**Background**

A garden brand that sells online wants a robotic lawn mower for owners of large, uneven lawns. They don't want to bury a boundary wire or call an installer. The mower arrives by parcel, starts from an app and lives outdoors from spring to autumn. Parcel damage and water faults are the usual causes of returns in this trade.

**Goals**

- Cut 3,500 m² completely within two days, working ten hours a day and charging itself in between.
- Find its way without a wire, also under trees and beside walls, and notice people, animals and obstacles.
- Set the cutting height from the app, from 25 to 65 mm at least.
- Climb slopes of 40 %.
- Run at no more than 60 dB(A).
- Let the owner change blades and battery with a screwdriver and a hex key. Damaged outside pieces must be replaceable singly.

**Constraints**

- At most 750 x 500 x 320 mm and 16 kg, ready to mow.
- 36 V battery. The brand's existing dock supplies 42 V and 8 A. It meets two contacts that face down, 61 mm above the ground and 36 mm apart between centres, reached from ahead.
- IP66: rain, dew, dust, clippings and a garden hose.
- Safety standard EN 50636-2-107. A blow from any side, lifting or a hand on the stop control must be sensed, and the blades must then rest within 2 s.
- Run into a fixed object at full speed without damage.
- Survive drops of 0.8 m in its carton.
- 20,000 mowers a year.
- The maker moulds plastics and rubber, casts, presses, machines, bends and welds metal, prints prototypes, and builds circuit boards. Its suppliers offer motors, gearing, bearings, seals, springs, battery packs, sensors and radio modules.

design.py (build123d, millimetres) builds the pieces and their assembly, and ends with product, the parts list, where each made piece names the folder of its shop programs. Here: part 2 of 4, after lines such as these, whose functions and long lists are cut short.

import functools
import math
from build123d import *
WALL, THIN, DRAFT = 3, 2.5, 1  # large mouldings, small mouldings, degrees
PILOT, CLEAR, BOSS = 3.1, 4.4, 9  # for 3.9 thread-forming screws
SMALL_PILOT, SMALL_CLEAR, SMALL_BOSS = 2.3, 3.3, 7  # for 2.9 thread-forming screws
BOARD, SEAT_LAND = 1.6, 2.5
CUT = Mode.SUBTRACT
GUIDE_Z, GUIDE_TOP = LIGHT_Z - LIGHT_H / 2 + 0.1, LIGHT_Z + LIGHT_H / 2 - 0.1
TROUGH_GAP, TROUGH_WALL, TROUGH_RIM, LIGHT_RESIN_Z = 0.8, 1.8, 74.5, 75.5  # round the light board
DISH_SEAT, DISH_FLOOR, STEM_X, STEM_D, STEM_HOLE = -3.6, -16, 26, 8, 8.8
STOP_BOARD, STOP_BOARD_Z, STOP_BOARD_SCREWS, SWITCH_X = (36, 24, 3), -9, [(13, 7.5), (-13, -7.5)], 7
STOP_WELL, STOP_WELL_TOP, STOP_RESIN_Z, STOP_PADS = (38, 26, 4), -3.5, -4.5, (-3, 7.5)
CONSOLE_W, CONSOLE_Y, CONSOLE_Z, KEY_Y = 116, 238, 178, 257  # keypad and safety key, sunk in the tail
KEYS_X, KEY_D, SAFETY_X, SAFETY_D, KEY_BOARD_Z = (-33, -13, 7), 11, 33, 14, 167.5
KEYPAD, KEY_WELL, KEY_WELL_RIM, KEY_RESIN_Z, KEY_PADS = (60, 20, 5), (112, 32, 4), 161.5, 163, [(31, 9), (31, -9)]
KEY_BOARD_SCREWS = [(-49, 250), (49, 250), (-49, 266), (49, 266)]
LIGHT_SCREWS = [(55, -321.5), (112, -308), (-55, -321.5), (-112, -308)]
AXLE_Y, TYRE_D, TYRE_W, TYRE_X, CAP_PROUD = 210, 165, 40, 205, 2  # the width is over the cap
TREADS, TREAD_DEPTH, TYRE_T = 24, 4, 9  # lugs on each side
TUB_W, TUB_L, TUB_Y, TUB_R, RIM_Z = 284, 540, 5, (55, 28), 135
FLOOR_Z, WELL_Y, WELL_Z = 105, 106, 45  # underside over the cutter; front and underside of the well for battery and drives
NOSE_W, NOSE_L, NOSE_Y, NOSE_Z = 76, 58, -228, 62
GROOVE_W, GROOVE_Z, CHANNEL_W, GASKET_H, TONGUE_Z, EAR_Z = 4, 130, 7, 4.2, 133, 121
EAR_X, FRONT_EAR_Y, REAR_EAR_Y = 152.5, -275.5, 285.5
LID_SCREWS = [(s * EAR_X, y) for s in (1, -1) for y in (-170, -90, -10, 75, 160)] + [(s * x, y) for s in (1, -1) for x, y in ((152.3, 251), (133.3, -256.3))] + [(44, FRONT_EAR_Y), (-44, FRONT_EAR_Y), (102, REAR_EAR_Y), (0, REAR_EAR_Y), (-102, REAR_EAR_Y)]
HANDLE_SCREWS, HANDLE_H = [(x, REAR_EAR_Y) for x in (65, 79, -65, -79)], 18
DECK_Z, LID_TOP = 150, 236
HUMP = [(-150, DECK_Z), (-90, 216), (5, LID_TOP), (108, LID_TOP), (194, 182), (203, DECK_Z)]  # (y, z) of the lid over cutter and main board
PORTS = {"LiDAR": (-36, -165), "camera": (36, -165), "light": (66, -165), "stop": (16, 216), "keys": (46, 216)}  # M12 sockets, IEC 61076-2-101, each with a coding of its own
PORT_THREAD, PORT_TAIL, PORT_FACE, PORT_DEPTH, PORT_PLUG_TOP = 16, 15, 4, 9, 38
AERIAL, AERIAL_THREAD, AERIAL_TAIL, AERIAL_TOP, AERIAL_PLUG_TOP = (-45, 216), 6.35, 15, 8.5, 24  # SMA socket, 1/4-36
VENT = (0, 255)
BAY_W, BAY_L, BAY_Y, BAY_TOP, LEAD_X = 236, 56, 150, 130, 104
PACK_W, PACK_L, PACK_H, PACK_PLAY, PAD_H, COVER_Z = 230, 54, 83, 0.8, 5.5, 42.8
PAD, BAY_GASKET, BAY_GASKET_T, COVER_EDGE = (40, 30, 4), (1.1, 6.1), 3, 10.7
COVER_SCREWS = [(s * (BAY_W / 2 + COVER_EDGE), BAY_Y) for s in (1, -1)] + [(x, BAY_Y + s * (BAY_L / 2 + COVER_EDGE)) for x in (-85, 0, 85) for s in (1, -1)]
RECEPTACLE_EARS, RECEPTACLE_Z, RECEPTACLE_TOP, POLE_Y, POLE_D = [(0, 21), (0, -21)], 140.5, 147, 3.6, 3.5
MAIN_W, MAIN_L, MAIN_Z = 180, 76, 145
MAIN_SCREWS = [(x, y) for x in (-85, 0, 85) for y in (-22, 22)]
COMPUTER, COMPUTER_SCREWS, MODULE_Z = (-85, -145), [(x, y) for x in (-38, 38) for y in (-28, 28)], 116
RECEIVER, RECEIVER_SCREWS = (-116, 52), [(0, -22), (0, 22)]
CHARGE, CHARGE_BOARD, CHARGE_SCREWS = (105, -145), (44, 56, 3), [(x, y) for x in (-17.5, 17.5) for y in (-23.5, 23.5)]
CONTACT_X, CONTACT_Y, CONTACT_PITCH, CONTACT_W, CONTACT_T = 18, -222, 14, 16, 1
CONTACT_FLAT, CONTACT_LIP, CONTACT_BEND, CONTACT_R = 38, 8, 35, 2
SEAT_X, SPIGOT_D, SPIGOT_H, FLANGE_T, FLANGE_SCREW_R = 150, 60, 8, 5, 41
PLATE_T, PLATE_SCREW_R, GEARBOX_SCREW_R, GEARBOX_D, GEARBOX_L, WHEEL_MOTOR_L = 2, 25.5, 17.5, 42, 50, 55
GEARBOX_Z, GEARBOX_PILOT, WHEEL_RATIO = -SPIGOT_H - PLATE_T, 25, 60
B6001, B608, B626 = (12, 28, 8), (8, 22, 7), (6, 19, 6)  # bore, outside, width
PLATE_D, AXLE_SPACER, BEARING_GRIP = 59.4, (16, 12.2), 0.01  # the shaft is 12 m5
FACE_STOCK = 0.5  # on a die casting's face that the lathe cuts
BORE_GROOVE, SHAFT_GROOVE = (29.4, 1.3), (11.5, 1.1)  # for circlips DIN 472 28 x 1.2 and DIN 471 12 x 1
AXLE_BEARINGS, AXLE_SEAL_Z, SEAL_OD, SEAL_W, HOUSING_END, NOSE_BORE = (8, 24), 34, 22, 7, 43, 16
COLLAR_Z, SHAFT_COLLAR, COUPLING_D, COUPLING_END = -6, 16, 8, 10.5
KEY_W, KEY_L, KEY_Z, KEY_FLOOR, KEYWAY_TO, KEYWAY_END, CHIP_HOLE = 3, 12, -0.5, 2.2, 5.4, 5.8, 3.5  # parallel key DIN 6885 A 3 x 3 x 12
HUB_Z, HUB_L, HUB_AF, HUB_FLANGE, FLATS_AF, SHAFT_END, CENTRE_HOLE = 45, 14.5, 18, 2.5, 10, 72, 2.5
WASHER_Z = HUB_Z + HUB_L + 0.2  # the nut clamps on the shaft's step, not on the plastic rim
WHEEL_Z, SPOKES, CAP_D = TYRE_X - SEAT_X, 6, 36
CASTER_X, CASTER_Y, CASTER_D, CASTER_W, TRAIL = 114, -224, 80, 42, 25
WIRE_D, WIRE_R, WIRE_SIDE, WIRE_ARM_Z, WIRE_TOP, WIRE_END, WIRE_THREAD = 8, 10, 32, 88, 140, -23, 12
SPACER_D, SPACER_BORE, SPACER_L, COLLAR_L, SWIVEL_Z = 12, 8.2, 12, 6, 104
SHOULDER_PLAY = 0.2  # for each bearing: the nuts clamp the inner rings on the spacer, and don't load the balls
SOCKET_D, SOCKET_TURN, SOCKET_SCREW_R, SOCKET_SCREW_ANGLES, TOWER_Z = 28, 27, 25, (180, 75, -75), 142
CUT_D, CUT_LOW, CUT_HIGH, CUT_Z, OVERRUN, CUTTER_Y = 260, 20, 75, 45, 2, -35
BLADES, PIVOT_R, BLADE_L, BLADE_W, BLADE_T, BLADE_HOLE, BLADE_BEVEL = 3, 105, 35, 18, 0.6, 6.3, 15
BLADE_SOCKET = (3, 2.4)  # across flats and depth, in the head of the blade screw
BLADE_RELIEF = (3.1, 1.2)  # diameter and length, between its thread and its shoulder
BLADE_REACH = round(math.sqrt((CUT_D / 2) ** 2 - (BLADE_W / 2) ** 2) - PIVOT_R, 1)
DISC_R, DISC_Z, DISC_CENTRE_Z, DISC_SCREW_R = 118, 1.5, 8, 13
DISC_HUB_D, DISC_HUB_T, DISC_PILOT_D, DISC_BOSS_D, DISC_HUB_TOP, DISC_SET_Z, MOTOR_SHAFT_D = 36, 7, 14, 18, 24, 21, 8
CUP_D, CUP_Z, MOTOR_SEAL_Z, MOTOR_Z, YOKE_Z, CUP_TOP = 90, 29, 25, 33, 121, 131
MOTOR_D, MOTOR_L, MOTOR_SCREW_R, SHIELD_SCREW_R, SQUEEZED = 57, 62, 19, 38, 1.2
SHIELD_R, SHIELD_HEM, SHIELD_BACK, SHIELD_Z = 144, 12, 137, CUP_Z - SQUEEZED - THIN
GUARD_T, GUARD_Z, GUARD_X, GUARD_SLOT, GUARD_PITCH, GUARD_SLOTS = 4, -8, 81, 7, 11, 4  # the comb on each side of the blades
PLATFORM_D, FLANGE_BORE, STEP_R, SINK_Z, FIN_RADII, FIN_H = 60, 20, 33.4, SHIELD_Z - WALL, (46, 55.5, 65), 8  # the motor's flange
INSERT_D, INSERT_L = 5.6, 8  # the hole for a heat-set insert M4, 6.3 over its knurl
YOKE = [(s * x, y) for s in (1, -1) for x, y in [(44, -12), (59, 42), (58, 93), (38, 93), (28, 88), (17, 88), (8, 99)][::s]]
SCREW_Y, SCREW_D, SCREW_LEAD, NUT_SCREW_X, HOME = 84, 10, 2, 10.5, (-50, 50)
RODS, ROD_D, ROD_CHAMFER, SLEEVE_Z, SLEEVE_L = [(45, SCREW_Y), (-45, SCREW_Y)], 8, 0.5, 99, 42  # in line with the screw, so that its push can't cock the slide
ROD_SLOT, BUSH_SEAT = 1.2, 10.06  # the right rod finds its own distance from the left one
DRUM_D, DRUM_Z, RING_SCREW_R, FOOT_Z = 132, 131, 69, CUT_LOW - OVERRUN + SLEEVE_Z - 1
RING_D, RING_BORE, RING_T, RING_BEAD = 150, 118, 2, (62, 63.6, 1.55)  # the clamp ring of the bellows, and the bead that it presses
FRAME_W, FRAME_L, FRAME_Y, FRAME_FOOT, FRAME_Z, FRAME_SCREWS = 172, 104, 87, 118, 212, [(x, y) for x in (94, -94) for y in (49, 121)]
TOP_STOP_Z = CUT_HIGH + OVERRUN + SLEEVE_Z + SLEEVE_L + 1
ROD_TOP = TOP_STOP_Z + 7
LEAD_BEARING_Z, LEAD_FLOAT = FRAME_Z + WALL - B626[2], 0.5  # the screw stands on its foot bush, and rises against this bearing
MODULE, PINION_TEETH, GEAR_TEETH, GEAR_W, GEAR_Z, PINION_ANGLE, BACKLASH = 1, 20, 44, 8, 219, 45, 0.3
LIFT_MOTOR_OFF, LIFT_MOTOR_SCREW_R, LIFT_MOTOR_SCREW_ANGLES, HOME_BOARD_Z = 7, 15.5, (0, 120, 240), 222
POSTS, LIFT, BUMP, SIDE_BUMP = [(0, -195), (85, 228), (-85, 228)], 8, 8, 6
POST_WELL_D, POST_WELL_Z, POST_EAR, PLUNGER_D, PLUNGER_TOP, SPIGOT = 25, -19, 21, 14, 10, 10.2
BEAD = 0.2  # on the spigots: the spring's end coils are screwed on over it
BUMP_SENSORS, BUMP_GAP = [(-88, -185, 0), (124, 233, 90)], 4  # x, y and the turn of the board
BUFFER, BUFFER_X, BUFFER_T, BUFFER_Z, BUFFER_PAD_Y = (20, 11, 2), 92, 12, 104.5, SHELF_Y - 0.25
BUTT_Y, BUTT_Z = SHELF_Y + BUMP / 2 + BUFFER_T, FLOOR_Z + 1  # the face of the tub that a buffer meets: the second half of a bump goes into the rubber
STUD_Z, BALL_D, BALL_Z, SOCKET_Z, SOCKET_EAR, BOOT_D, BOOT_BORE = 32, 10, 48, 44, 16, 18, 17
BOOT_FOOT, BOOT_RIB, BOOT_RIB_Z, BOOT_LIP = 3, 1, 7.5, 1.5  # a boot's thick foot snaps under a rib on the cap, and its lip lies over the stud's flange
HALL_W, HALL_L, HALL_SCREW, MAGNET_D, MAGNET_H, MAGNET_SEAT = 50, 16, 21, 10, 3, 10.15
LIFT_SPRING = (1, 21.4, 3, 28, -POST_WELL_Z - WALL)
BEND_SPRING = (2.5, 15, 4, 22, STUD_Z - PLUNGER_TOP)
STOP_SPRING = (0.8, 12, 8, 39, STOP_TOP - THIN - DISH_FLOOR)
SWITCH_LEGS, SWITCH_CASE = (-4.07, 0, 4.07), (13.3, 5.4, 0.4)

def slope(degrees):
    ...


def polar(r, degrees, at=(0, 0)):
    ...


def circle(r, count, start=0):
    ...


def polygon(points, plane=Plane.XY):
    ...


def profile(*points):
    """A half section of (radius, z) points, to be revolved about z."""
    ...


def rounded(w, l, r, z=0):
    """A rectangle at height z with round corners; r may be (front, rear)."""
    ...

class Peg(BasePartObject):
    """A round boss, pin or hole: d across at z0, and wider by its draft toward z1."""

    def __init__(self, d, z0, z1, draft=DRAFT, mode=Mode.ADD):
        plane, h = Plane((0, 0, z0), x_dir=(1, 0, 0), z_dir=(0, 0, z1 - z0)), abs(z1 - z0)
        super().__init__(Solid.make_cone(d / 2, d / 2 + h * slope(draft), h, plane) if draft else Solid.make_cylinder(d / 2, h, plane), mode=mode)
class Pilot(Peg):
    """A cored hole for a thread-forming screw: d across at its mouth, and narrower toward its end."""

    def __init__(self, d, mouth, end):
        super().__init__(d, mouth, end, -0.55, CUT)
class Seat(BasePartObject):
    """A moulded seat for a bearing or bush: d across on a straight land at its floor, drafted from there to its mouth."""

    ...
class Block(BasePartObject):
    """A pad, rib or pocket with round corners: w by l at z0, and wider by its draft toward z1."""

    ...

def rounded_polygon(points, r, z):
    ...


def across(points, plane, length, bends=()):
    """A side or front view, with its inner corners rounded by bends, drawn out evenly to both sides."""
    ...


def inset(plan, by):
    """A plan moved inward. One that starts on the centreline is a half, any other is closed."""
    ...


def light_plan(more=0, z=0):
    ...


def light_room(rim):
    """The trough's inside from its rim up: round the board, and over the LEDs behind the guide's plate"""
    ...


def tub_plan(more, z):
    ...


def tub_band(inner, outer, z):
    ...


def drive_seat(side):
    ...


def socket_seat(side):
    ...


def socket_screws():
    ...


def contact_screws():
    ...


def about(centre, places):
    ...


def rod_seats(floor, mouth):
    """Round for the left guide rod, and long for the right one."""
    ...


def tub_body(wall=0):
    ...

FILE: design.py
def make_tub():
    deck, cutter = FLOOR_Z + WALL, (0, CUTTER_Y)
    feet = rod_seats(deck, FOOT_Z)
    with BuildPart() as tub:
        loft([tub_plan(-1, GROOVE_Z - 4), tub_plan(CHANNEL_W + 0.2, GROOVE_Z - WALL), tub_plan(CHANNEL_W + 0.4, RIM_Z)], ruled=True)
        extrude(tub_plan(-2, GROOVE_Z - 4), 10, dir=(0, 0, 1), mode=CUT)
        add(tub_body())
        with Locations(*[(side * BUFFER_X, BUTT_Y + WALL / 2) for side in (1, -1)]):  # butts for the buffers
            Block(BUFFER[0], WALL, 0, BUTT_Z, RIM_Z, 0.5)
            with Locations((0, 9)):
                Block(WALL, 18, 0, BUTT_Z, RIM_Z, 0.5)
        with Locations(*[(x, y - 7) for x, y in HANDLE_SCREWS]):
            Block(WALL, 11, 0, EAR_Z, RIM_Z - 1)  # webs
        add(tub_body(WALL), mode=CUT)
        groove = [tub_band(0.1, GROOVE_W - 0.1, GROOVE_Z), tub_band(0, GROOVE_W, RIM_Z)]
        add(Solid.make_loft([g.outer_wire() for g in groove], True).cut(Solid.make_loft([g.inner_wires()[0] for g in groove], True)), mode=CUT)
        with Locations((EAR_X + 3, LID_SCREWS[2][1])):
            Block(5, 7, 0, RIM_Z, RIM_Z - 2.8, 0)  # pad for the gate
        with Locations(*LID_SCREWS, *HANDLE_SCREWS):
            Peg(BOSS + 0.5, EAR_Z, RIM_Z)
            Pilot(PILOT, RIM_Z, EAR_Z)
        # ribs across the deck
        with Locations((0, -108)):
            Block(TUB_W - 5, 1.6, 0, deck + 9, deck - 1)
        with Locations((38, -152), (-38, -152), (70, -152)):
            Block(1.6, 89, 0, deck + 7, deck - 1)
        # drum for the cutter, and the feet of its rods, screw and frame
        with Locations(cutter):
            Peg(DRUM_D, DRUM_Z, deck - 1)
            with PolarLocations(RING_SCREW_R, 6):
                Peg(BOSS - 1, DRUM_Z, deck - 1, 0.6)
                Peg(6.6, DRUM_Z + SQUEEZED, DRUM_Z)
                Pilot(PILOT, DRUM_Z + SQUEEZED, deck - 0.5)
            Peg(DRUM_D - 2 * WALL, DRUM_Z - WALL, FLOOR_Z, DRAFT, CUT)
            Peg(DRUM_D - 10, DRUM_Z, DRUM_Z - WALL, DRAFT, CUT)
            with Locations(*RODS, (0, SCREW_Y)):
                Peg(13.5, FOOT_Z, deck - 1)
            add(feet, mode=CUT)
            with Locations((0, SCREW_Y)):
                Peg(8.1, deck, FOOT_Z, 0.5, CUT)
            with Locations(*FRAME_SCREWS):
                Peg(BOSS, FRAME_FOOT, deck - 1)
                Pilot(PILOT, FRAME_FOOT, deck - 1)
        # blind towers for the casters
        with Locations(socket_seat(1), socket_seat(-1)):
            Peg(SOCKET_D + 0.2 + 2 * WALL, TOWER_Z + WALL, deck - 1, 0.5)
            Peg(SOCKET_D + 0.2, TOWER_Z, FLOOR_Z, 0.5, CUT)
            with Locations(*socket_screws()):
                Peg(BOSS - 0.5, FLOOR_Z + 16.5, deck - 1)
                Pilot(PILOT, FLOOR_Z, FLOOR_Z + 14)
        # seats of the drive units
        with Locations(drive_seat(1), drive_seat(-1)):
            Peg(SPIGOT_D + 8.6, 0, -10.5)
            with PolarLocations(FLANGE_SCREW_R, 4, 45):
                Peg(BOSS - 0.5, 0, -10.5)
                Pilot(PILOT, 0, -9)
            Peg(SPIGOT_D + 0.2, -14, 0, 0.5, CUT)
            Peg(SPIGOT_D + 5.6, -1.55, 0, DRAFT, CUT)  # for an O-ring 60 x 2
        # ribs that lead the battery in, and centre it under its socket
        end, wall = PACK_W / 2 + PACK_PLAY, BAY_W / 2 + 2
        rib = [Wire.make_polygon([(x, BAY_Y - t, z), (wall, BAY_Y - t, z), (wall, BAY_Y + t, z), (x, BAY_Y + t, z)]) for x, t, z in ((end, 1.2, BAY_TOP + 1), (end + 0.3, 0.9, BAY_TOP - 30), (wall - 1, 0.75, BAY_TOP - 44))]
        add([Solid.make_loft(rib, True), Solid.make_loft(rib, True).mirror(Plane.YZ)])
        # battery cover, boards and contacts
        with Locations(*COVER_SCREWS):
            Peg(BOSS, WELL_Z + 15, WELL_Z + 1)
            Pilot(PILOT, WELL_Z, WELL_Z + 12.5)
        with Locations((LEAD_X, BAY_Y)):
            Block(16, 26, 3, BAY_TOP + WALL, BAY_TOP, DRAFT, CUT)
            with Locations(*RECEPTACLE_EARS):
                Peg(SMALL_BOSS - 0.5, RECEPTACLE_Z, BAY_TOP + 1)
                Pilot(SMALL_PILOT, RECEPTACLE_Z, BAY_TOP + 2.5)
        with Locations(*about((0, BAY_Y), MAIN_SCREWS)):
            Peg(SMALL_BOSS - 0.5, MAIN_Z, BAY_TOP + 1)
            Pilot(SMALL_PILOT, MAIN_Z, BAY_TOP + WALL)
        with Locations(*about(COMPUTER, COMPUTER_SCREWS), *about(RECEIVER, RECEIVER_SCREWS), *about(CHARGE, CHARGE_SCREWS)):
            Peg(SMALL_BOSS - 0.5, MODULE_Z, deck - 1)
            Pilot(SMALL_PILOT, MODULE_Z, deck - 1)
        with Locations(*contact_screws()):
            Peg(4.2, NOSE_Z, NOSE_Z + WALL, 0, CUT)
            Peg(7.8, NOSE_Z + 1.15, NOSE_Z, 0, CUT)  # for an O-ring 4 x 1.5
    return tub.part


def lid_body(wall=0):
    side = [(-300, DECK_Z), *HUMP, (300, DECK_Z), (300, RIM_Z), (-300, RIM_Z)]
    with BuildPart() as body:
        with Locations((0, TUB_Y)):
            Block(TUB_W - 2 * wall, TUB_L - 2 * wall, tuple(r - wall for r in TUB_R), RIM_Z, LID_TOP + 4, -3)
        lowered = [(y, z if z > RIM_Z + wall else RIM_Z - 1) for y, z in inset(side[::-1], wall)][::-1]
        add(across(lowered, Plane.YZ, 320, (6 + wall, 25 - wall, 60 - wall, 40 - wall, 15 - wall, 1 + wall)), mode=Mode.INTERSECT)
    return body.part


def make_lid():
    under, well = DECK_Z - WALL, DECK_Z + POST_WELL_Z
    with BuildPart() as lid:
        add(lid_body())
        extrude(tub_plan(CHANNEL_W + 0.4, RIM_Z), WALL)
        with Locations(*LID_SCREWS):
            Peg(BOSS + 1, RIM_Z, RIM_Z + WALL, 0)
            Peg(CLEAR, RIM_Z, RIM_Z + WALL, 0, CUT)
        add(lid_body(WALL), mode=CUT)
        extrude(tub_band(1, GROOVE_W - 1, TONGUE_Z), RIM_Z - TONGUE_Z)  # presses the gasket
        with Locations(*POSTS):
            Peg(POST_WELL_D + 6, well - WALL, under + 1)
            with Locations((POST_EAR, 0), (-POST_EAR, 0)):
                Peg(SMALL_BOSS, DECK_Z - 10.5, under + 1)
                Pilot(SMALL_PILOT, DECK_Z, DECK_Z - 8)
            with Locations((0, HALL_SCREW), (0, -HALL_SCREW)):
                Peg(SMALL_BOSS - 0.5, well - WALL, under + 1, 0.5)
                Pilot(SMALL_PILOT, well - WALL, under)
            Peg(POST_WELL_D, well, DECK_Z, DRAFT, CUT)
            Peg(POST_WELL_D + 4.8, DECK_Z - 1.15, DECK_Z, 0, CUT)  # for an O-ring 26 x 1.5
        with Locations(*[polar(s * HALL_SCREW, turn, (x, y)) for x, y, turn in BUMP_SENSORS for s in (1, -1)]):
            Peg(SMALL_BOSS, DECK_Z + 8, DECK_Z - 1)
            Pilot(SMALL_PILOT, under, DECK_Z + 5.8)
        for d, places in ((PORT_THREAD, PORTS.values()), (AERIAL_THREAD, [AERIAL]), (12, [VENT])):
            with Locations(*places):
                Peg(d + 0.2, under, DECK_Z, 0, CUT)
    return lid.part


def make_buffer():
    with BuildPart() as buffer:
        extrude(rounded(*BUFFER), BUFFER_T)
    return buffer.part


def make_lid_gasket():
    """Closed-cell EPDM sponge: squeezed by 29 %, it asks about 20 N of each screw."""
    with BuildPart() as gasket:
        extrude(tub_band(0.35, GROOVE_W - 0.35, 0), GASKET_H)
    return gasket.part


def bay_band(inner, outer, z):
    outside, inside = (rounded(BAY_W + 2 * k, BAY_L + 2 * k, 4 + k, z).outer_wire() for k in (outer, inner))
    return Face(outside, [inside])


def make_battery_cover():
    lips, (inner, outer) = WELL_Z - COVER_Z, BAY_GASKET
    with BuildPart() as cover:
        Block(BAY_W + 2 * COVER_EDGE + 10, BAY_L + 2 * COVER_EDGE + 10, 10, 0, -WALL, -DRAFT)
        extrude([bay_band(inner - 2, inner - 0.4, 0), bay_band(outer + 0.3, outer + 2, 0)], lips, dir=(0, 0, 1))  # the gasket lies between them
        with Locations(*about((0, -BAY_Y), COVER_SCREWS)):
            Peg(BOSS - 0.5, lips, 0)
            Peg(CLEAR, -WALL, lips, 0, CUT)
        with GridLocations(0, 48, 1, 2):
            Block(BAY_W - 10, 1.8, 0, lips + 1.5, 0)
    return cover.part


def make_battery_gasket():
    with BuildPart() as gasket:
        extrude(bay_band(*BAY_GASKET, 0), BAY_GASKET_T, dir=(0, 0, 1))
    return gasket.part


def make_battery_pad():
    with BuildPart() as pad:
        extrude(rounded(*PAD), PAD_H)
    return pad.part


def make_handle():
    """A channel, open below; its origin lies on the tub's rear wall, under the ears."""
    screws = about((0, -TUB_Y - TUB_L / 2), HANDLE_SCREWS)

    def loop(wall, z0):
        with BuildPart(mode=Mode.PRIVATE) as bar:
            with Locations((0, 21.7)):
                Block(176 - 2 * wall, 42.6 - 2 * wall, (4 - wall, 18 - wall), z0, -HANDLE_H)
            Block(112 + 2 * wall, 52 + 2 * wall, 12 + wall, 1, -HANDLE_H - 1, -DRAFT, CUT)
        return bar.part

    with BuildPart() as handle:
        add(loop(0, 0))
        add(loop(WALL, -WALL), mode=CUT)
        with Locations(*screws):
            Peg(CLEAR, -WALL, 0, 0, CUT)
    return handle.part


def make_charging_contact():
    """Its lip leads the dock's tongue in; the origin lies between its screws, on its underside."""
    bend = Vector(-CONTACT_FLAT, CONTACT_T + CONTACT_R)
    with BuildPart() as contact:
        with BuildSketch(Plane.YZ):
            with Locations((CONTACT_PITCH, 0)):
                Rectangle(CONTACT_FLAT + CONTACT_PITCH, CONTACT_T, align=(Align.MAX, Align.MIN))
        extrude(amount=CONTACT_W / 2, both=True)
        end = contact.faces().sort_by(Axis.Y)[0]
        revolve(end, Axis((0, *tuple(bend)[:2]), (-1, 0, 0)), CONTACT_BEND)
        extrude(contact.faces().filter_by(GeomType.PLANE).sort_by(Axis.Y)[0], CONTACT_LIP)
        with GridLocations(0, CONTACT_PITCH, 1, 2):
            Peg(4.5, 0, CONTACT_T, 0, CUT)
    return contact.part


# ---------------------------------------------------------------- drive units and wheels, but for the tyres


def axle_casting():
    """As it leaves the die, with stock in the bores and on the motor plate's seat; a web across the nose takes the gate."""
    bore, seal, shoulder = B6001[1] / 2, SEAL_OD / 2, AXLE_BEARINGS[1] + B6001[2]
    r, end = SPIGOT_D / 2, -SPIGOT_H - FACE_STOCK
    with BuildPart() as casting:
        revolve(profile((r - 3.4, 0), (r - 3, end), (r - 0.9, end), (r - 0.2, 1 - SPIGOT_H), (r, 0), (r + 5.5, 0), (r + 5.3, FLANGE_T), (bore + 6, FLANGE_T), (bore + 4.3, FLANGE_T + 1.7), (bore + 3.6, shoulder + 2), (seal + 3.6, shoulder + 5), (seal + 3.4, HOUSING_END), (0, HOUSING_END), (0, HOUSING_END - 2.5), (seal - 0.8, HOUSING_END - 2.5), (seal - 0.5, shoulder - 0.5), (bore - 1.2, shoulder - 0.5), (bore - 0.4, 0)))
        with PolarLocations(FLANGE_SCREW_R, 4, 45):
            Peg(11.5, FLANGE_T, 0, 2)
            with Locations((-5, 0)):
                Block(10, 11, 0, FLANGE_T, 0, 2)
            Peg(4.6, 0, FLANGE_T, 2, CUT)
        with PolarLocations(PLATE_SCREW_R, 4, 45):
            Peg(6.6, end, 0, 2)
        with PolarLocations(0, 4):
            add(Solid.make_loft([Wire.make_polygon([(bore + 3, -t, z), (x, -t, z), (x, t, z), (bore + 3, t, z)]) for x, t, z in ((r + 4, 1.7, FLANGE_T - 1), (bore + 4.6, 1, 24))], True))  # ribs
    return casting.part


def axle_bore():
    """(radius, z) of the bored seats, from the mouth: two 6001, then the lip seal."""
    bore, seal, shoulder, end = B6001[1] / 2, SEAL_OD / 2, AXLE_BEARINGS[1] + B6001[2], AXLE_SEAL_Z + SEAL_W
    return [(bore + 0.8, 0), (bore, 1.4), (bore, shoulder), (seal + 0.8, shoulder), (seal, shoulder + 1.6), (seal, end), (NOSE_BORE / 2, end)]


def make_axle_housing():
    groove = AXLE_BEARINGS[0]
    with BuildPart() as housing:
        add(axle_casting())
        split(bisect_by=Plane.XY.offset(-SPIGOT_H))  # faced square to the bearings, so that the gearbox's shaft runs in line
        revolve(profile((0, 0), *axle_bore(), (0, axle_bore()[-1][1])), mode=CUT)
        Peg(NOSE_BORE, 0, HOUSING_END, 0, CUT)
        Peg(BORE_GROOVE[0], groove - BORE_GROOVE[1], groove, 0, CUT)
        with PolarLocations(PLATE_SCREW_R, 4, 45):
            Peg(3, -SPIGOT_H, 1, 0, CUT)  # M3
    return housing.part


def motor_plate_holes():
    """(diameter, place); the middle one centres the gearbox."""
    return [(GEARBOX_PILOT + 0.2, (0, 0)), *[(4.5, at) for at in circle(GEARBOX_SCREW_R, 4)], *[(3.4, at) for at in circle(PLATE_SCREW_R, 4, 45)]]


def make_motor_plate():
    with BuildPart() as plate:
        with BuildSketch():
            Circle(PLATE_D / 2)
            for d, at in motor_plate_holes():
                with Locations(at):
                    Circle(d / 2, mode=CUT)
        extrude(amount=PLATE_T)
    return plate.part


def wheel_shaft_profile():
    """(radius, z) from the threaded end to the collar."""
    r, step = (B6001[0] + BEARING_GRIP) / 2, WASHER_Z
    return [(3.2, SHAFT_END), (4, SHAFT_END - 0.8), (4, step), (r - 0.3, step), (r, step - 1.2), (r, AXLE_BEARINGS[0]), (SHAFT_COLLAR / 2, AXLE_BEARINGS[0]), (SHAFT_COLLAR / 2, COLLAR_Z)]


def make_wheel_shaft():
    groove, root, width = AXLE_BEARINGS[1] + B6001[2], SHAFT_GROOVE[0] / 2, SHAFT_GROOVE[1]
    with BuildPart() as shaft:
        revolve(profile((0, SHAFT_END - CENTRE_HOLE), (CENTRE_HOLE * slope(30), SHAFT_END), *wheel_shaft_profile(), (COUPLING_D / 2 + 0.5, COLLAR_Z), (COUPLING_D / 2, COLLAR_Z + 0.5), (COUPLING_D / 2, COUPLING_END), (0, COUPLING_END)))
        revolve(profile((root, groove), (7, groove), (7, groove + width), (root, groove + width)), mode=CUT)
        with Locations((FLATS_AF / 2 + 2, 0), (-FLATS_AF / 2 - 2, 0)):
            Block(4, 16, 0, HUB_Z, SHAFT_END, 0, CUT)
        with Locations((KEYWAY_TO / 2, 0)):
            Block(KEYWAY_TO, KEY_W, 0, COLLAR_Z, KEYWAY_END, 0, CUT)
        with Locations(Location((0, 0, KEYWAY_END), (0, 90, 0))):
            Peg(CHIP_HOLE, 0, SHAFT_COLLAR, 0, CUT)  # the broach runs out here
    return shaft.part


def tube(d, bore, length):
    with BuildPart() as piece:
        with BuildSketch():
            Circle(d / 2)
            Circle(bore / 2, mode=CUT)
        extrude(amount=length)
    return piece.part


def make_axle_spacer():
    return tube(*AXLE_SPACER, AXLE_BEARINGS[1] - AXLE_BEARINGS[0] - B6001[2] - 0.3)


def flatted(d, across_flats, z=0, both=True):
    """A round section with one flat or two, toward x."""
    shift = 0 if both else across_flats - d / 2 - d
    return (Face(Wire.make_circle(d / 2, Plane.XY.offset(z))) & rounded(across_flats if both else 2 * d, 2 * d, 0, z).translate((shift, 0, 0))).faces()[0]


def hexagon(across_flats, z=0, r=0):
    points = [polar(across_flats / math.sqrt(3), 60 * k) for k in range(6)]
    return rounded_polygon(points, r, z) if r else polygon(points, Plane.XY.offset(z))


def make_wheel_hub():
    with BuildPart() as hub:
        Peg(26, 0, HUB_FLANGE, 0)
        extrude(hexagon(HUB_AF, 0, 1), HUB_L)
        extrude(flatted(B6001[0] + 0.1, FLATS_AF + 0.1), HUB_L, dir=(0, 0, 1), mode=CUT)
    return hub.part


def make_rim():
    """Its origin lies in the middle of the tyre."""
    seat, w, edge = TYRE_D / 2 - TYRE_T, TYRE_W / 2, TYRE_W / 2 - CAP_PROUD
    back, face = HUB_Z + HUB_FLANGE - WHEEL_Z, HUB_Z + HUB_L - WHEEL_Z
    with BuildPart() as rim:
        revolve(profile((0, back), (13, back), (13.2, face - WALL), (CAP_D / 2 + 3, face - WALL), (seat - 3.3, 8), (seat - 2.8, -w), (seat, -w), (seat + 0.5, 0), (seat, edge), (seat - 2.8, edge), (seat - 3.1, 11), (CAP_D / 2 + 2.7, face), (CAP_D / 2 + 2.5, edge), (CAP_D / 2, edge), (CAP_D / 2 - 0.1, face), (0, face)))
        with PolarLocations(0, 2 * SPOKES):
            with Locations(((seat + CAP_D / 2) / 2, 0)):
                spokes = Block(seat - CAP_D / 2 - 3, 2, 0, w - 3, 0, 1, Mode.PRIVATE)
        add(spokes.cut(Solid.revolve(profile((0, -1), (seat, -1), (seat, 10), (CAP_D / 2, face - 1.8), (0, face - 1.8)), 360, Axis.Z)))
        with PolarLocations(seat, TREADS // 2):
            Peg(3.6, -9, 0, 1)
            Peg(3.6, 9, 0, 1)  # keys for the tyre
        extrude(hexagon(HUB_AF + 0.1, back), face - back, mode=CUT)
    return rim.part


def make_tyre():
    """Its grooves widen toward the sides, and each ends in the middle against a lug of the other side."""
    r, w, seat = TYRE_D / 2, TYRE_W / 2, TYRE_D / 2 - TYRE_T
    with BuildPart() as tyre:
        revolve(profile((seat, -w), (r - 4.5, 0.1 - w), (r - 1.1, 3.5 - w), (r, -7.5), (r, 7.5), (r - 1.3, w - CAP_PROUD - 4.5), (r - 4.8, w - CAP_PROUD - 0.3), (seat, w - CAP_PROUD), (seat + 0.5, 0)))
        for side in (1, -1):
            groove = polygon([(-4.5, side), (-5.5, side * (w + 1)), (5.5, side * (w + 1)), (4.5, side)], Plane.YZ.offset(r - TREAD_DEPTH))
            with PolarLocations(0, TREADS, 90 * (1 - side) / TREADS):
                add(Solid.extrude(groove, (TREAD_DEPTH + 1, 0, 0)), mode=CUT)
        with PolarLocations(seat, TREADS // 2):
            Peg(3.6, -9, 0, 1, CUT)
            Peg(3.6, 9, 0, 1, CUT)
    return tyre.part


def make_wheel_cap():
    """Its origin lies on the rim's collar."""
    r = CAP_D / 2
    with BuildPart() as cap:
        revolve(profile((0, CAP_PROUD), (r + 1.5, CAP_PROUD), (r + 2.5, 1), (r + 2.5, 0), (r + 0.45, 0), (r + 0.37, -7), (r - 0.4, -8), (r - 1.5, -8), (r - 1.7, 0), (0, 0)))
    return cap.part

# ---------------------------------------------------------------- casters


def caster_path():
    """The corners of the bent wire, from the top of the spindle to the end of the axle."""
    return [(0, 0, WIRE_TOP), (0, 0, WIRE_ARM_Z), (WIRE_SIDE, -TRAIL, WIRE_ARM_Z), (WIRE_SIDE, -TRAIL, CASTER_D / 2), (WIRE_END, -TRAIL, CASTER_D / 2)]


def make_caster_spindle():
    with BuildPart() as spindle:
        with BuildLine():
            FilletPolyline(*caster_path(), radius=WIRE_R)
        with BuildSketch(Plane.XY.offset(WIRE_TOP)):
            Circle(WIRE_D / 2)
        sweep()
    return spindle.part


def make_caster_spacer():
    return tube(SPACER_D, SPACER_BORE, SPACER_L)


def make_caster_collar():
    return tube(SPACER_D, SPACER_BORE, COLLAR_L)


def make_caster_socket():
    seat, r = B608[1] / 2 - 0.04, SOCKET_D / 2
    low, high = SWIVEL_Z + B608[2], SWIVEL_Z + B608[2] + SPACER_L - 2 * SHOULDER_PLAY
    with BuildPart() as socket:
        revolve(profile((seat + 0.6, FLOOR_Z - WALL), (r + 4, FLOOR_Z - WALL), (r + 4, FLOOR_Z), (r + 0.25, FLOOR_Z), (r, high + 7), (r - 0.6, high + 8), (seat + 0.6, high + 8), (seat + 0.06, high + 7), (seat, high + SEAT_LAND), (seat, high), (9.9, high), (10.05, low), (seat, low), (seat, low - SEAT_LAND), (seat + 0.06, SWIVEL_Z)))
        with Locations(*[Location(polar(SOCKET_SCREW_R - 3.5, angle), angle) for angle in SOCKET_SCREW_ANGLES]):
            Block(19, 12, 5.9, FLOOR_Z - WALL, FLOOR_Z, 0)
        with Locations(*socket_screws()):
            Peg(CLEAR, FLOOR_Z - WALL, FLOOR_Z, 0, CUT)
    return socket.part


def make_caster_wheel():
    r, w, seat, inner = CASTER_D / 2, CASTER_W / 2, B608[1] / 2 - 0.04, SPACER_L / 2 - SHOULDER_PLAY
    with BuildPart() as wheel:
        with BuildSketch(Plane.XZ):
            with BuildLine():
                ThreePointArc((r - 2.2, w), (r, 0), (r - 2.2, -w))
                half = [(r - 2.2, w), (r - 3.9, w), (r - 4.2, 1.5), (seat + 3.2, 1.5), (seat + 2.9, inner + 8), (seat + 0.6, inner + 8), (seat + 0.09, inner + 7), (seat, inner + SEAT_LAND), (seat, inner), (10, inner), (9.8, 0)]
                Polyline(*half, *[(x, -z) for x, z in half[-2::-1]])
            make_face()
        revolve(axis=Axis.Z)
        with PolarLocations((r + seat) / 2 - 0.5, SPOKES):
            Block(r - seat - 5, 1.5, 0, inner + 6, 0, 1)
            Block(r - seat - 5, 1.5, 0, -inner - 6, 0, 1)
    return wheel.part


# ---------------------------------------------------------------- cutter and its height drive


def make_cup():
    r = CUP_D / 2
    with BuildPart() as cup:
        Peg(CUP_D, CUP_Z, YOKE_Z, 0.75)
        Peg(CUP_D + 2 * (YOKE_Z - CUP_Z) * slope(0.75), YOKE_Z, CUP_TOP, -DRAFT)
        extrude(rounded_polygon(YOKE, 5, YOKE_Z), WALL, dir=(0, 0, 1))
        with Locations(*[Location(polar(r + 22, a), a) for a in (math.degrees(math.atan2(y, x)) for x, y in RODS)], *[Location((side * 17.5, 62.5), 90) for side in (1, -1)]):
            Block(47, 2, 0, CUP_TOP, YOKE_Z + 1)  # ribs
        with Locations(*[((x + math.copysign(10, x)) / 2 + math.copysign(1, x), y) for x, y in RODS]):
            Block(RODS[0][0] - 22, 2, 0, CUP_TOP, YOKE_Z + 1)  # from the nut to the sleeves
        Peg(CUP_D - 2 * WALL, MOTOR_Z, CUP_TOP, 0.75, CUT)
        with Locations(*RODS):
            Peg(14.5, SLEEVE_Z, YOKE_Z, 0.5)
            Peg(14.5, SLEEVE_Z + SLEEVE_L, YOKE_Z, 0.5)
            Peg(8.8, SLEEVE_Z + SLEEVE_L - 9, SLEEVE_Z, DRAFT, CUT)
            Seat(BUSH_SEAT, SLEEVE_Z + 9.2, SLEEVE_Z)  # for flanged bushes 8 x 10 x 10
            Seat(BUSH_SEAT, SLEEVE_Z + SLEEVE_L - 9.2, SLEEVE_Z + SLEEVE_L)
        with Locations((NUT_SCREW_X, SCREW_Y), (-NUT_SCREW_X, SCREW_Y)):
            Peg(SMALL_BOSS - 1, YOKE_Z - 4.5, YOKE_Z + 1)
            Pilot(SMALL_PILOT, YOKE_Z + WALL, YOKE_Z - 4.5)
        with Locations((0, SCREW_Y)):
            Peg(14.6, YOKE_Z, YOKE_Z + WALL, 0, CUT)
        with Locations(HOME):
            Peg(MAGNET_D + 4, CUP_TOP + WALL, YOKE_Z + 1)
            Peg(MAGNET_SEAT, CUP_TOP, CUP_TOP + WALL, 0, CUT)
            Peg(MAGNET_D - 1.5, YOKE_Z + WALL, CUP_TOP, DRAFT, CUT)
        Peg(PLATFORM_D + 0.2, MOTOR_Z, CUP_Z, DRAFT, CUT)
        Peg(PLATFORM_D + 5.6, CUP_Z + 1.55, CUP_Z, DRAFT, CUT)  # for an O-ring 60 x 2
        with PolarLocations(SHIELD_SCREW_R, 4, 45):
            Peg(BOSS, CUP_Z + 13.5, MOTOR_Z)
            Peg(6.6, CUP_Z - SQUEEZED, CUP_Z + 1)
            Pilot(PILOT, CUP_Z - SQUEEZED, CUP_Z + 11)
    return cup.part


def flange_casting():
    """As it leaves the die, with stock in the seal's seat and on the motor's face; a web under the seat carries the gate's stem."""
    r, seal, top, rim = PLATFORM_D / 2, SEAL_OD / 2, MOTOR_Z + FACE_STOCK, FIN_RADII[-1] + 1.5
    fins = [(x + s * t, z) for x in FIN_RADII for s, t, z in ((-1, 1.5, SINK_Z), (-1, 1, SINK_Z - FIN_H), (1, 1, SINK_Z - FIN_H), (1, 1.5, SINK_Z))]
    with BuildPart() as casting:
        revolve(profile((0, MOTOR_SEAL_Z - 1.5), (seal + 3, MOTOR_SEAL_Z - 1.5), (seal + 3.2, CUP_Z), (r - 4, CUP_Z), (r - 0.5, SHIELD_Z), (r - 0.3, SINK_Z), *fins, (rim + 0.1, SHIELD_Z), (STEP_R + 0.1, SHIELD_Z), (STEP_R, CUP_Z), (r, CUP_Z), (r - 0.1, MOTOR_Z - 1), (r - 0.9, top), (seal - 0.3, top), (seal - 0.6, MOTOR_SEAL_Z + 0.4), (3.7, MOTOR_SEAL_Z + 0.4), (3.25, top), (0, top)))
        with Locations((FIN_RADII[1], 0)):
            Block(30, 8, 0, SINK_Z, SINK_Z - FIN_H - 1, 2, CUT)  # the way for the key of the hub's set screw
        with PolarLocations(MOTOR_SCREW_R, 4):
            Peg(4.5, CUP_Z, top, 2, CUT)
            Peg(8.5, MOTOR_Z - 1.15, top, 2, CUT)  # for an O-ring 5 x 1.5
        with PolarLocations(SHIELD_SCREW_R, 4, 45):
            Peg(CLEAR, SINK_Z, SHIELD_Z, 2, CUT)
    return casting.part


def flange_bore():
    """(radius, z) from the mouth: the seat that centres the motor, then that of the lip seal."""
    seal = SEAL_OD / 2
    return [(seal + 1.1, MOTOR_Z), (seal + 1.1, MOTOR_Z - 1.2), (seal, MOTOR_Z - 2.8), (seal, MOTOR_SEAL_Z), (seal - 1.5, MOTOR_SEAL_Z)]


def make_motor_flange():
    """It leads the motor's heat out of the tub, to fins in the air that the disc whirls round."""
    with BuildPart() as flange:
        add(flange_casting())
        split(bisect_by=Plane.XY.offset(MOTOR_Z), keep=Keep.BOTTOM)
        revolve(profile((0, MOTOR_Z), *flange_bore(), (0, MOTOR_SEAL_Z)), mode=CUT)
        Peg(FLANGE_BORE, SINK_Z, MOTOR_Z, 0, CUT)
    return flange.part


def folds(root, crest, z0, z1, count, thick):
    """The two sides of a bellows' wall, each from the bottom up."""
    inside = [((root, crest)[k % 2], z0 + (z1 - z0) * k / (2 * count)) for k in range(2 * count + 1)]
    return inside, [(r + thick, z) for r, z in inside]


def make_bellows():
    """From the cup's floor, at its origin, to the top of the drum."""
    top, lip, bore = DRUM_Z - CUT_Z - CUP_Z, 1.5, SHIELD_SCREW_R + 3.6
    inside, outside = folds(48, 56.5, 1, top - 1, 4, 2)
    (near, far, high), flat = RING_BEAD, top + SQUEEZED
    bead = [(far + 0.4, flat), (far, top + high), (near, top + high), (near - 0.4, flat)]
    with BuildPart() as bellows:
        revolve(profile((bore, -lip), (outside[0][0], -lip), *outside, (57, top), (65, top), (65, flat), *bead, (56.5, flat), (48, top + 0.2), *inside[::-1], (48, 0), (bore, 0)))
    return bellows.part


def make_bellows_ring():
    with BuildPart() as clamp:
        add(tube(RING_D, RING_BORE, RING_T))
        with PolarLocations(RING_SCREW_R, 6):
            Peg(CLEAR, 0, RING_T, 0, CUT)
    return clamp.part


def pinion_place():
    return polar(MODULE * (PINION_TEETH + GEAR_TEETH) / 2, PINION_ANGLE, (0, SCREW_Y))


def lift_motor_screws():
    return [polar(LIFT_MOTOR_SCREW_R, PINION_ANGLE + a, polar(LIFT_MOTOR_OFF, PINION_ANGLE, pinion_place())) for a in LIFT_MOTOR_SCREW_ANGLES]


def make_height_frame():
    """A hood, open toward the cup; its origin lies on the ground under the cutter."""
    top, heads = FRAME_Z + WALL, rod_seats(ROD_TOP, TOP_STOP_Z)
    with BuildPart() as frame:
        with Locations((0, FRAME_Y)):
            Block(FRAME_W, FRAME_L, (0, 14), top, FRAME_FOOT)
        with Locations(*[(x * 0.97, y) for x, y in FRAME_SCREWS]):
            Block(17, 13, 4, FRAME_FOOT, FRAME_FOOT + WALL, 0)
        with Locations((0, FRAME_Y - 10)):
            Block(FRAME_W - 2 * THIN, FRAME_L + 20 - 2 * THIN, (0, 14 - THIN), FRAME_Z, FRAME_FOOT, DRAFT, CUT)
        with Locations(*FRAME_SCREWS):
            Peg(CLEAR, FRAME_FOOT, FRAME_FOOT + WALL, 0, CUT)
        with Locations(*RODS):
            Peg(21.6, TOP_STOP_Z + WALL, FRAME_Z + 1)  # the sleeves rise into these towers
            Peg(13.5, ROD_TOP + THIN, TOP_STOP_Z + 1)
            Peg(16.6, TOP_STOP_Z, FRAME_Z, DRAFT, CUT)
        add(heads, mode=CUT)
        with Locations((0, SCREW_Y)):
            Peg(B626[1] + 5, top + WALL, FRAME_Z + 1)
            Peg(B626[1] + 4, LEAD_BEARING_Z, FRAME_Z + 1)
            Seat(B626[1] - 0.08, top, LEAD_BEARING_Z)
            Peg(15, top, top + WALL, DRAFT, CUT)
        with Locations(pinion_place()):
            Peg(12.3, FRAME_Z, top, 0, CUT)
        with Locations(*lift_motor_screws()):
            Peg(3.4, FRAME_Z, top, 0, CUT)
        with Locations(*about(HOME, [(HALL_SCREW, 0), (-HALL_SCREW, 0)])):
            Peg(SMALL_BOSS - 0.5, HOME_BOARD_Z, FRAME_Z + 1)
            Pilot(SMALL_PILOT, HOME_BOARD_Z, FRAME_Z + 1.2)
    return frame.part


def make_guide_rod():
    with BuildPart() as rod:
        Peg(ROD_D, 0, ROD_TOP - FLOOR_Z - WALL - 0.6, 0)
        chamfer(rod.edges().filter_by(GeomType.CIRCLE), ROD_CHAMFER)
    return rod.part


def teeth(count):
    """Involute teeth at 20 degrees, the first one on +x."""
    pitch = MODULE * count / 2
    base, root, tip = pitch * math.cos(math.radians(20)), pitch - 1.25 * MODULE, pitch + MODULE
    involute = lambda r: math.degrees(math.tan(a := math.acos(min(base / r, 1))) - a)
    half = lambda r: 90 / count - math.degrees(BACKLASH / 4 / pitch) + involute(pitch) - involute(r)
    radii = [root + (tip - root) * k / 4 for k in range(5)]
    edges = []
    for k in range(count):
        at = lambda r, side, step=0: polar(r, (k + step) * 360 / count + side * half(r))
        edges += [Edge.make_spline([Vector(at(r, -1)) for r in radii]), Edge.make_line(at(tip, -1), at(tip, 1)), Edge.make_spline([Vector(at(r, 1)) for r in radii[::-1]]), Edge.make_line(at(root, 1), at(root, -1, 1))]
    return Face(Wire(edges))


def make_gear():
    rim, hub = MODULE * GEAR_TEETH / 2 - 3.6, LEAD_BEARING_Z + B626[2] - GEAR_Z
    with BuildPart() as gear:
        extrude(teeth(GEAR_TEETH), GEAR_W, dir=(0, 0, 1))
        revolve([profile((5.6, z), (rim - 0.2, z), (rim, face), (5.4, face)) for z, face in ((THIN, 0), (GEAR_W - THIN, GEAR_W))], mode=CUT)
        Peg(9.6, hub, 0)  # bears on the inner ring
        extrude(flatted(6.1, 5.1, hub, both=False), GEAR_W - hub, dir=(0, 0, 1), mode=CUT)
    return gear.part


def make_pinion():
    with BuildPart() as pinion:
        extrude(teeth(PINION_TEETH), GEAR_W, dir=(0, 0, 1))
        revolve(profile((5, 2), (6.6, 2), (6.8, GEAR_W), (4.8, GEAR_W)), mode=CUT)
        extrude(flatted(6.1, 5.6, both=False), GEAR_W, dir=(0, 0, 1), mode=CUT)
    return pinion.part


def shield_back():
    """The shield ends here, in front of the tub's well."""
    return Plane((0, SHIELD_BACK, SHIELD_HEM), z_dir=(0, -1, -slope(3)))


def make_shield():
    """On each side a comb reaches below the blades, and rises and falls with them; grass passes through it along the way of travel."""
    top, bore, inner = SHIELD_Z + THIN, STEP_R + 0.4, SHIELD_R - GUARD_T
    with BuildPart(mode=Mode.PRIVATE) as combs:
        revolve(profile((inner, SHIELD_HEM), (SHIELD_R, SHIELD_HEM), (SHIELD_R - 0.35, GUARD_Z), (inner + 0.35, GUARD_Z)))
        Block(2 * GUARD_X, 3 * SHIELD_R, 0, SHIELD_HEM, GUARD_Z, DRAFT, CUT)
        with Locations(*[(side * (GUARD_X + 9 + k * GUARD_PITCH), 0) for side in (1, -1) for k in range(GUARD_SLOTS)]):
            Block(GUARD_SLOT - 0.7, 3 * SHIELD_R, 0, SHIELD_HEM - 2, GUARD_Z, DRAFT, CUT)
    with BuildPart() as shield:
        revolve(profile((bore, top), (68, top), (SHIELD_R - 4, 20), (SHIELD_R, SHIELD_HEM), (inner, SHIELD_HEM), (SHIELD_R - 5.6, 17.6), (67.8, SHIELD_Z), (bore, SHIELD_Z)))
        split(bisect_by=shield_back())
        add(combs.part)
        with PolarLocations(SHIELD_SCREW_R, 4, 45):
            Peg(CLEAR, SHIELD_Z, top, 0, CUT)
    return shield.part


def make_disc():
    pilot = DISC_PILOT_D / 2 + 0.1
    with BuildPart() as disc:
        revolve(profile((pilot, DISC_CENTRE_Z), (22, DISC_CENTRE_Z), (70, DISC_Z), (DISC_R - 3, DISC_Z), (DISC_R, DISC_Z + 3), (DISC_R + 0.1, DISC_Z + 7), (DISC_R - THIN, DISC_Z + 7), (DISC_R - 2.7, DISC_Z + 4), (DISC_R - 3.7, DISC_Z + WALL), (70.2, DISC_Z + WALL), (22.2, DISC_CENTRE_Z + WALL), (pilot, DISC_CENTRE_Z + WALL)))
        with PolarLocations(0, 2 * BLADES):
            add(Solid.make_loft([Wire.make_polygon([(x, -t, z), (DISC_R - 1.5, -t, z), (DISC_R - 1.5, t, z), (x, t, z)]) for x, t, z in ((66, 1, DISC_Z + 2), (36, 0.85, DISC_Z + 6.5))], True))  # ribs
        with PolarLocations(PIVOT_R, BLADES):
            Peg(INSERT_D + 6.5, DISC_Z + 10.5, DISC_Z + 1)
            Peg(INSERT_D, DISC_Z, DISC_Z + 10.5, 0, CUT)
        with PolarLocations(DISC_SCREW_R, 3, 60):
            Peg(4.5, DISC_CENTRE_Z, DISC_CENTRE_Z + WALL, 0, CUT)
    return disc.part


def disc_hub_profile():
    """(radius, z) from the end of the boss to the end of the pilot."""
    boss, pilot, face = DISC_BOSS_D / 2, DISC_PILOT_D / 2, DISC_CENTRE_Z + WALL
    return [(boss - 0.4, DISC_HUB_TOP), (boss, DISC_HUB_TOP - 0.4), (boss, face + DISC_HUB_T), (DISC_HUB_D / 2, face + DISC_HUB_T), (DISC_HUB_D / 2, face), (pilot, face), (pilot, DISC_CENTRE_Z + 0.4), (pilot - 0.4, DISC_CENTRE_Z)]


def make_disc_hub():
    bore, face = MOTOR_SHAFT_D / 2, DISC_CENTRE_Z + WALL
    with BuildPart() as hub:
        revolve(profile((bore, DISC_HUB_TOP - 0.3), (bore + 0.3, DISC_HUB_TOP), *disc_hub_profile(), (bore, DISC_CENTRE_Z)))
        with PolarLocations(DISC_SCREW_R, 3, 60):
            Peg(4, face, face + DISC_HUB_T, 0, CUT)  # M4
        with Locations(Location((0, 0, DISC_SET_Z), (0, 90, 0))):
            Peg(4, 0, DISC_BOSS_D, 0, CUT)  # M4
    return hub.part


def make_blade():
    """Its origin lies in the pivot hole; both long edges cut."""
    with BuildPart() as blade:
        with BuildSketch(Plane.YZ.offset(BLADE_REACH - BLADE_L)):
            Trapezoid(BLADE_W, BLADE_T, BLADE_BEVEL, align=(Align.CENTER, Align.MIN))
        extrude(amount=BLADE_L)
        Peg(BLADE_HOLE, 0, BLADE_T, 0, CUT)
    return blade.part


def blade_screw_profile(shank=4):
    """(radius, z) from the tip to the top of the head; the blade rests on z = 0."""
    return [(shank / 2 - 0.4, DISC_Z + 7.5), (shank / 2, DISC_Z + 7), (shank / 2, DISC_Z), (3, DISC_Z), (3, 0), (5, 0), (5, -1.8), (4.2, -2.6)]


def make_blade_screw():
    """Its thread carries a locking patch, so that it needs no threadlocker."""
    neck, length = BLADE_RELIEF
    with BuildPart() as screw:
        revolve(profile((0, DISC_Z + 7.5), *blade_screw_profile(), (0, -2.6)))
        revolve(profile((neck / 2, DISC_Z), (3, DISC_Z), (3, DISC_Z + length), (neck / 2, DISC_Z + length)), mode=CUT)
        extrude(hexagon(BLADE_SOCKET[0], blade_screw_profile()[-1][1]), BLADE_SOCKET[1], mode=CUT)
    return screw.part


# ---------------------------------------------------------------- shell posts


def make_post_cap():
    bore, stop = PLUNGER_D / 2 + 0.25, POST_WELL_Z + WALL + LIFT + 1.5
    neck, top = BOOT_D / 2, PLUNGER_TOP - 1
    with BuildPart() as cap:
        extrude(rounded(2 * POST_EAR + 9, 34, 12), WALL)
        Peg(BOOT_D, top, 0, 0.5)
        revolve(profile((bore, BOOT_RIB_Z), (neck + BOOT_RIB, BOOT_RIB_Z), (neck + BOOT_RIB, top - BOOT_RIB), (neck, top), (bore, top)))  # rib, with its lead-in
        Peg(BOOT_D, stop, 0, 0.5)  # grip and keeper end the lift before the plunger meets it
        revolve(profile((11.2, 0), (11.3, -2), (12.2, -2), (12.7, -1.3), (12.7, 0)))  # pilot
        Peg(2 * bore, top, stop, 0.5, CUT)
        with Locations((POST_EAR, 0), (-POST_EAR, 0)):
            Peg(SMALL_CLEAR, 0, WALL, 0, CUT)
    return cap.part


def spigot(root, way):
    """(radius, z) from its root to its tip."""
    r = SPIGOT / 2
    return [(x, root + way * z) for x, z in ((r, 0), (r, 2.4), (r + BEAD, 2.8), (r + BEAD, 3.4), (r - 0.8, 5.9))]


def make_plunger():
    foot, r, magnet = POST_WELL_Z, PLUNGER_D / 2, MAGNET_SEAT / 2
    with BuildPart() as plunger:
        revolve(profile((magnet, foot), (11.5, foot), (11.5, foot + WALL - 0.1), (r, foot + WALL), (r, PLUNGER_TOP - 0.05), *spigot(PLUNGER_TOP, 1), (0, PLUNGER_TOP + 6), (0, PLUNGER_TOP + 3.5), (2.4, PLUNGER_TOP + 3.5), (2.5, PLUNGER_TOP - 2.5), (4.2, PLUNGER_TOP - 2.5), (4.5, foot + MAGNET_H), (magnet, foot + MAGNET_H)))
    return plunger.part


def make_ball_stud():
    r, neck = BALL_D / 2, 3.4
    with BuildPart() as stud:
        revolve(profile((0, STUD_Z - 6), *spigot(STUD_Z, -1)[::-1], (BOOT_D / 2, STUD_Z + 0.07), (BOOT_D / 2, STUD_Z + WALL - 0.1), (neck + 1, STUD_Z + WALL), (neck, BALL_Z - 3), (0, BALL_Z - 3)))
        with Locations((0, 0, BALL_Z)):
            Sphere(r)
        Peg(3.6, BALL_Z + 2, STUD_Z - 6, DRAFT, CUT)
    return stud.part


def make_ball_socket():
    r, throat = BALL_D / 2, BALL_D / 2 - 0.55
    with BuildPart() as socket:
        extrude(rounded(2 * SOCKET_EAR + 10, 18, 8, SOCKET_Z - WALL), WALL)
        revolve(profile((0, SOCKET_Z), (r + 2.7, SOCKET_Z), (r + 2.5, BALL_Z + 3), (3.5, BALL_Z + r + THIN), (0, BALL_Z + r + THIN)))
        with Locations((0, 0, BALL_Z)):
            Sphere(r, mode=CUT)
        revolve(profile((0, BALL_Z - 1), (throat - 0.3, BALL_Z - 1), (r + 1.5, SOCKET_Z - WALL), (0, SOCKET_Z - WALL)), mode=CUT)  # lead-in
        with Locations((SOCKET_EAR, 0), (-SOCKET_EAR, 0)):
            Peg(CLEAR, SOCKET_Z - WALL, SOCKET_Z, 0, CUT)
    return socket.part


def make_post_boot():
    r, top = BOOT_BORE / 2, STUD_Z + WALL
    groove, foot_top = r + BOOT_RIB, PLUNGER_TOP - 0.5
    inside, outside = folds(r + 0.8, r + 5.4, PLUNGER_TOP - 1, STUD_Z - 0.5, 3, 1.5)
    foot = [(groove, foot_top), (groove, BOOT_RIB_Z), (r, BOOT_RIB_Z), (r, WALL), (r + BOOT_FOOT, WALL + 0.1), (r + BOOT_FOOT, foot_top)]
    lip = [(r + 1.8, top + 0.5), (r + 0.8, top + BOOT_LIP), (r - BOOT_LIP, top + BOOT_LIP + 0.1), (r - BOOT_LIP, top), (r, top - 0.1), (r, STUD_Z)]
    with BuildPart() as boot:
        revolve(profile(*foot, *outside[1:], *lip, *inside[:0:-1]))
    return boot.part


def coil(wire, outside, coils, free, fitted):
    return tube(outside, outside - 2 * wire, fitted)


def make_lift_spring():
    return coil(*LIFT_SPRING)


def make_bend_spring():
    return coil(*BEND_SPRING)


def make_stop_spring():
    return coil(*STOP_SPRING)


# ---------------------------------------------------------------- circuit boards, bare


def bare_board(outline, screws, hole=3.2):
    with BuildPart() as board:
        extrude(outline, BOARD, dir=(0, 0, 1))
        with Locations(*screws):
            Peg(hole, 0, BOARD, 0, CUT)
    return board.part


def make_main_board():
    return bare_board(rounded(MAIN_W, MAIN_L, 3), MAIN_SCREWS)


def make_hall_board():
    return bare_board(rounded(HALL_W, HALL_L, 2), [(HALL_SCREW, 0), (-HALL_SCREW, 0)])


def make_bump_board():
    return make_hall_board()


def make_charge_board():
    return bare_board(rounded(*CHARGE_BOARD), CHARGE_SCREWS)


def switch_seats():
    return [Location((side * SWITCH_X, 0, STOP_BOARD_Z + BOARD), 90 - 90 * side) for side in (1, -1)]


def make_stop_board():
    with BuildPart() as board:
        add(bare_board(rounded(*STOP_BOARD), STOP_BOARD_SCREWS))
        with Locations(*[(s * (SWITCH_X + x), 0) for s in (1, -1) for x in SWITCH_LEGS]):
            Peg(1.4, 0, BOARD, 0, CUT)
    return board.part


def key_plan(z=0):
    return rounded(108, 28, 3, z)


def make_key_board():
    """Its origin lies under the middle of the console's row of keys."""
    return bare_board(key_plan(), about((0, -KEY_Y), KEY_BOARD_SCREWS))


def make_light_board():
    """Its origin lies on the centreline, at y = 0 of the mower."""
    return bare_board(light_plan(), LIGHT_SCREWS, 4.3)


# ---------------------------------------------------------------- resin, poured round the three boards of the shell and their soldered leads


def make_stop_resin():
    top = STOP_BOARD_Z + BOARD
    with BuildPart() as resin:
        Block(*STOP_WELL, DISH_FLOOR, STOP_RESIN_Z)
        Block(*STOP_BOARD, STOP_BOARD_Z, top, 0, CUT)
        with Locations(*STOP_BOARD_SCREWS):
            Peg(SMALL_BOSS - 0.5, STOP_BOARD_Z, DISH_FLOOR, DRAFT, CUT)
            Peg(5.6, top, top + 2.45, 0, CUT)
        with Locations(*switch_seats()):
            Block(*SWITCH_CASE, 0, 6.5, 0, CUT)
            with Locations(*[(x, 0) for x in SWITCH_LEGS]):
                Peg(1.4, -3.5, 0, 0, CUT)
    return resin.part


def make_key_resin():
    """Its origin lies under the middle of the console."""
    under, back = CONSOLE_Z - WALL, KEY_BOARD_Z - BOARD
    with BuildPart() as resin:
        Block(*KEY_WELL, under, KEY_RESIN_Z)
        extrude(key_plan(back), BOARD, dir=(0, 0, 1), mode=CUT)
        with Locations((KEYS_X[1], 0)):
            Block(*KEYPAD, under + 0.2, KEY_BOARD_Z, 2, CUT)
        with Locations((SAFETY_X, 0)):
            Peg(SAFETY_D + 5, under - 2, under + 1, DRAFT, CUT)
        with Locations(*about((0, -KEY_Y), KEY_BOARD_SCREWS)):
            Peg(SMALL_BOSS, KEY_BOARD_Z, under, DRAFT, CUT)
            Peg(5.6, back, back - 2.45, 0, CUT)
    return resin.part


def make_light_resin():
    with BuildPart() as resin:
        add(light_room(LIGHT_RESIN_Z))
        extrude(light_plan(0, GUIDE_Z - BOARD), BOARD, dir=(0, 0, 1), mode=CUT)
        with Locations(*LIGHT_SCREWS):
            Peg(7.5, LIGHT_RESIN_Z, GUIDE_Z - BOARD, 0, CUT)
    return resin.part


# ---------------------------------------------------------------- bought parts


def screw(d, length, head_d, head_h, point=0.5):
    with BuildPart() as part:
        revolve(profile((0, -length), (0.1 * d if point > 1 else d / 2 - point, -length), (d / 2, point - length), (d / 2, 0), (head_d / 2, 0), (head_d / 2, 0.5 * head_h), (head_d / 3, head_h), (0, head_h)))
        with PolarLocations(0, 2, angular_range=180):
            Block(d, d / 5, 0, 0.35 * head_h, head_h, 0, CUT)
    return part.part


def tapping(d, length):
    return screw(d, length, 1.9 * d, 0.83 * d, 0.8 * d)


def pan_head(d, length):
    return screw(d, length, *{3: (5.6, 2.4), 4: (8, 3.1)}[d], 0.12 * d)


def set_screw(d, length):
    with BuildPart() as part:
        revolve(profile((0, -length), (0.39 * d, -length), (d / 2, 0.12 * d - length), (d / 2, 0), (0, 0)))
        extrude(hexagon(d / 2, -d / 2), d / 2, mode=CUT)
    return part.part


def nut(d, across_flats, height, collar=0):
    with BuildPart() as part:
        extrude(hexagon(across_flats), height)
        face, corner, edge = 0.46 * across_flats, 0.6 * across_flats, 0.08 * across_flats
        revolve(profile((0, 0), (face, 0), (corner, edge), (corner, height - edge), (face, height), (0, height)), mode=Mode.INTERSECT)
        if collar:
            Peg(0.92 * across_flats, height, height + collar, -18)
        Peg(d, 0, height + collar, 0, CUT)
    return part.part


def inner_ring(bore, outside, width):
    return tube(bore + 0.32 * (outside - bore), bore, width)


def outer_ring(bore, outside, width):
    return tube(outside, bore + 0.36 * (outside - bore), width)


def o_ring(bore, cord):
    with BuildPart() as part:
        Torus((bore + cord) / 2, cord / 2)
    return part.part


def shaft_seal(d):
    r, h, w = d / 2, (SEAL_OD - d) / 2, SEAL_W
    case = [(r + a * h, b * w) for a, b in ((0.93, 0), (1, 0.1), (1, 0.9), (0.93, 1), (0.76, 1), (0.72, 0.95), (0.72, 0.28))]
    lips = [(r + a * w, b * w) for a, b in ((0.3, 0.28), (0.25, 0.42), (0.38, 0.6), (0.36, 0.88), (0.23, 0.95), (0, 0.72), (0.205, 0.28), (0.2, 0.18), (0, 0.1), (0, 0.04), (0.22, 0))]
    with BuildPart() as part:
        revolve(profile(*case, *lips))
    return part.part


def circlip(groove, width, lug, thick):
    """In its groove; width and lug point outward from a shaft's groove, and are negative in a bore."""
    with BuildPart() as part:
        with BuildSketch():
            radii = sorted((groove / 2, groove / 2 + width))
            Circle(radii[1])
            Circle(radii[0], mode=CUT)
            with Locations(*[Location(polar(groove / 2 + lug / 2 + math.copysign(0.3, lug), a), a) for a in (-62, -118)]):
                SlotOverall(abs(lug) - 0.3, 0.6 * abs(lug))
            Polygon((0, 0), polar(groove, -104), polar(groove, -76), align=None, mode=CUT)
        extrude(amount=thick)
    return part.part


def flanged_bush(bore, outside, length, flange):
    with BuildPart() as part:
        revolve(profile((bore / 2 + 0.03, 1), (flange / 2, 1), (flange / 2, 0), (outside / 2, 0), (outside / 2, 1.8 - length), (outside / 2 - 0.3, 1 - length), (bore / 2 + 0.03, 1 - length)))
    return part.part


def make_insert():
    """Without its knurl, which melts into the wall of the hole"""
    with BuildPart() as part:
        revolve(profile((2, 0), (INSERT_D / 2, 0), (INSERT_D / 2, -INSERT_L), (2, -INSERT_L)))
    return part.part


def make_magnet():
    with BuildPart() as part:
        Peg(MAGNET_D, 0, MAGNET_H, 0)
    return part.part
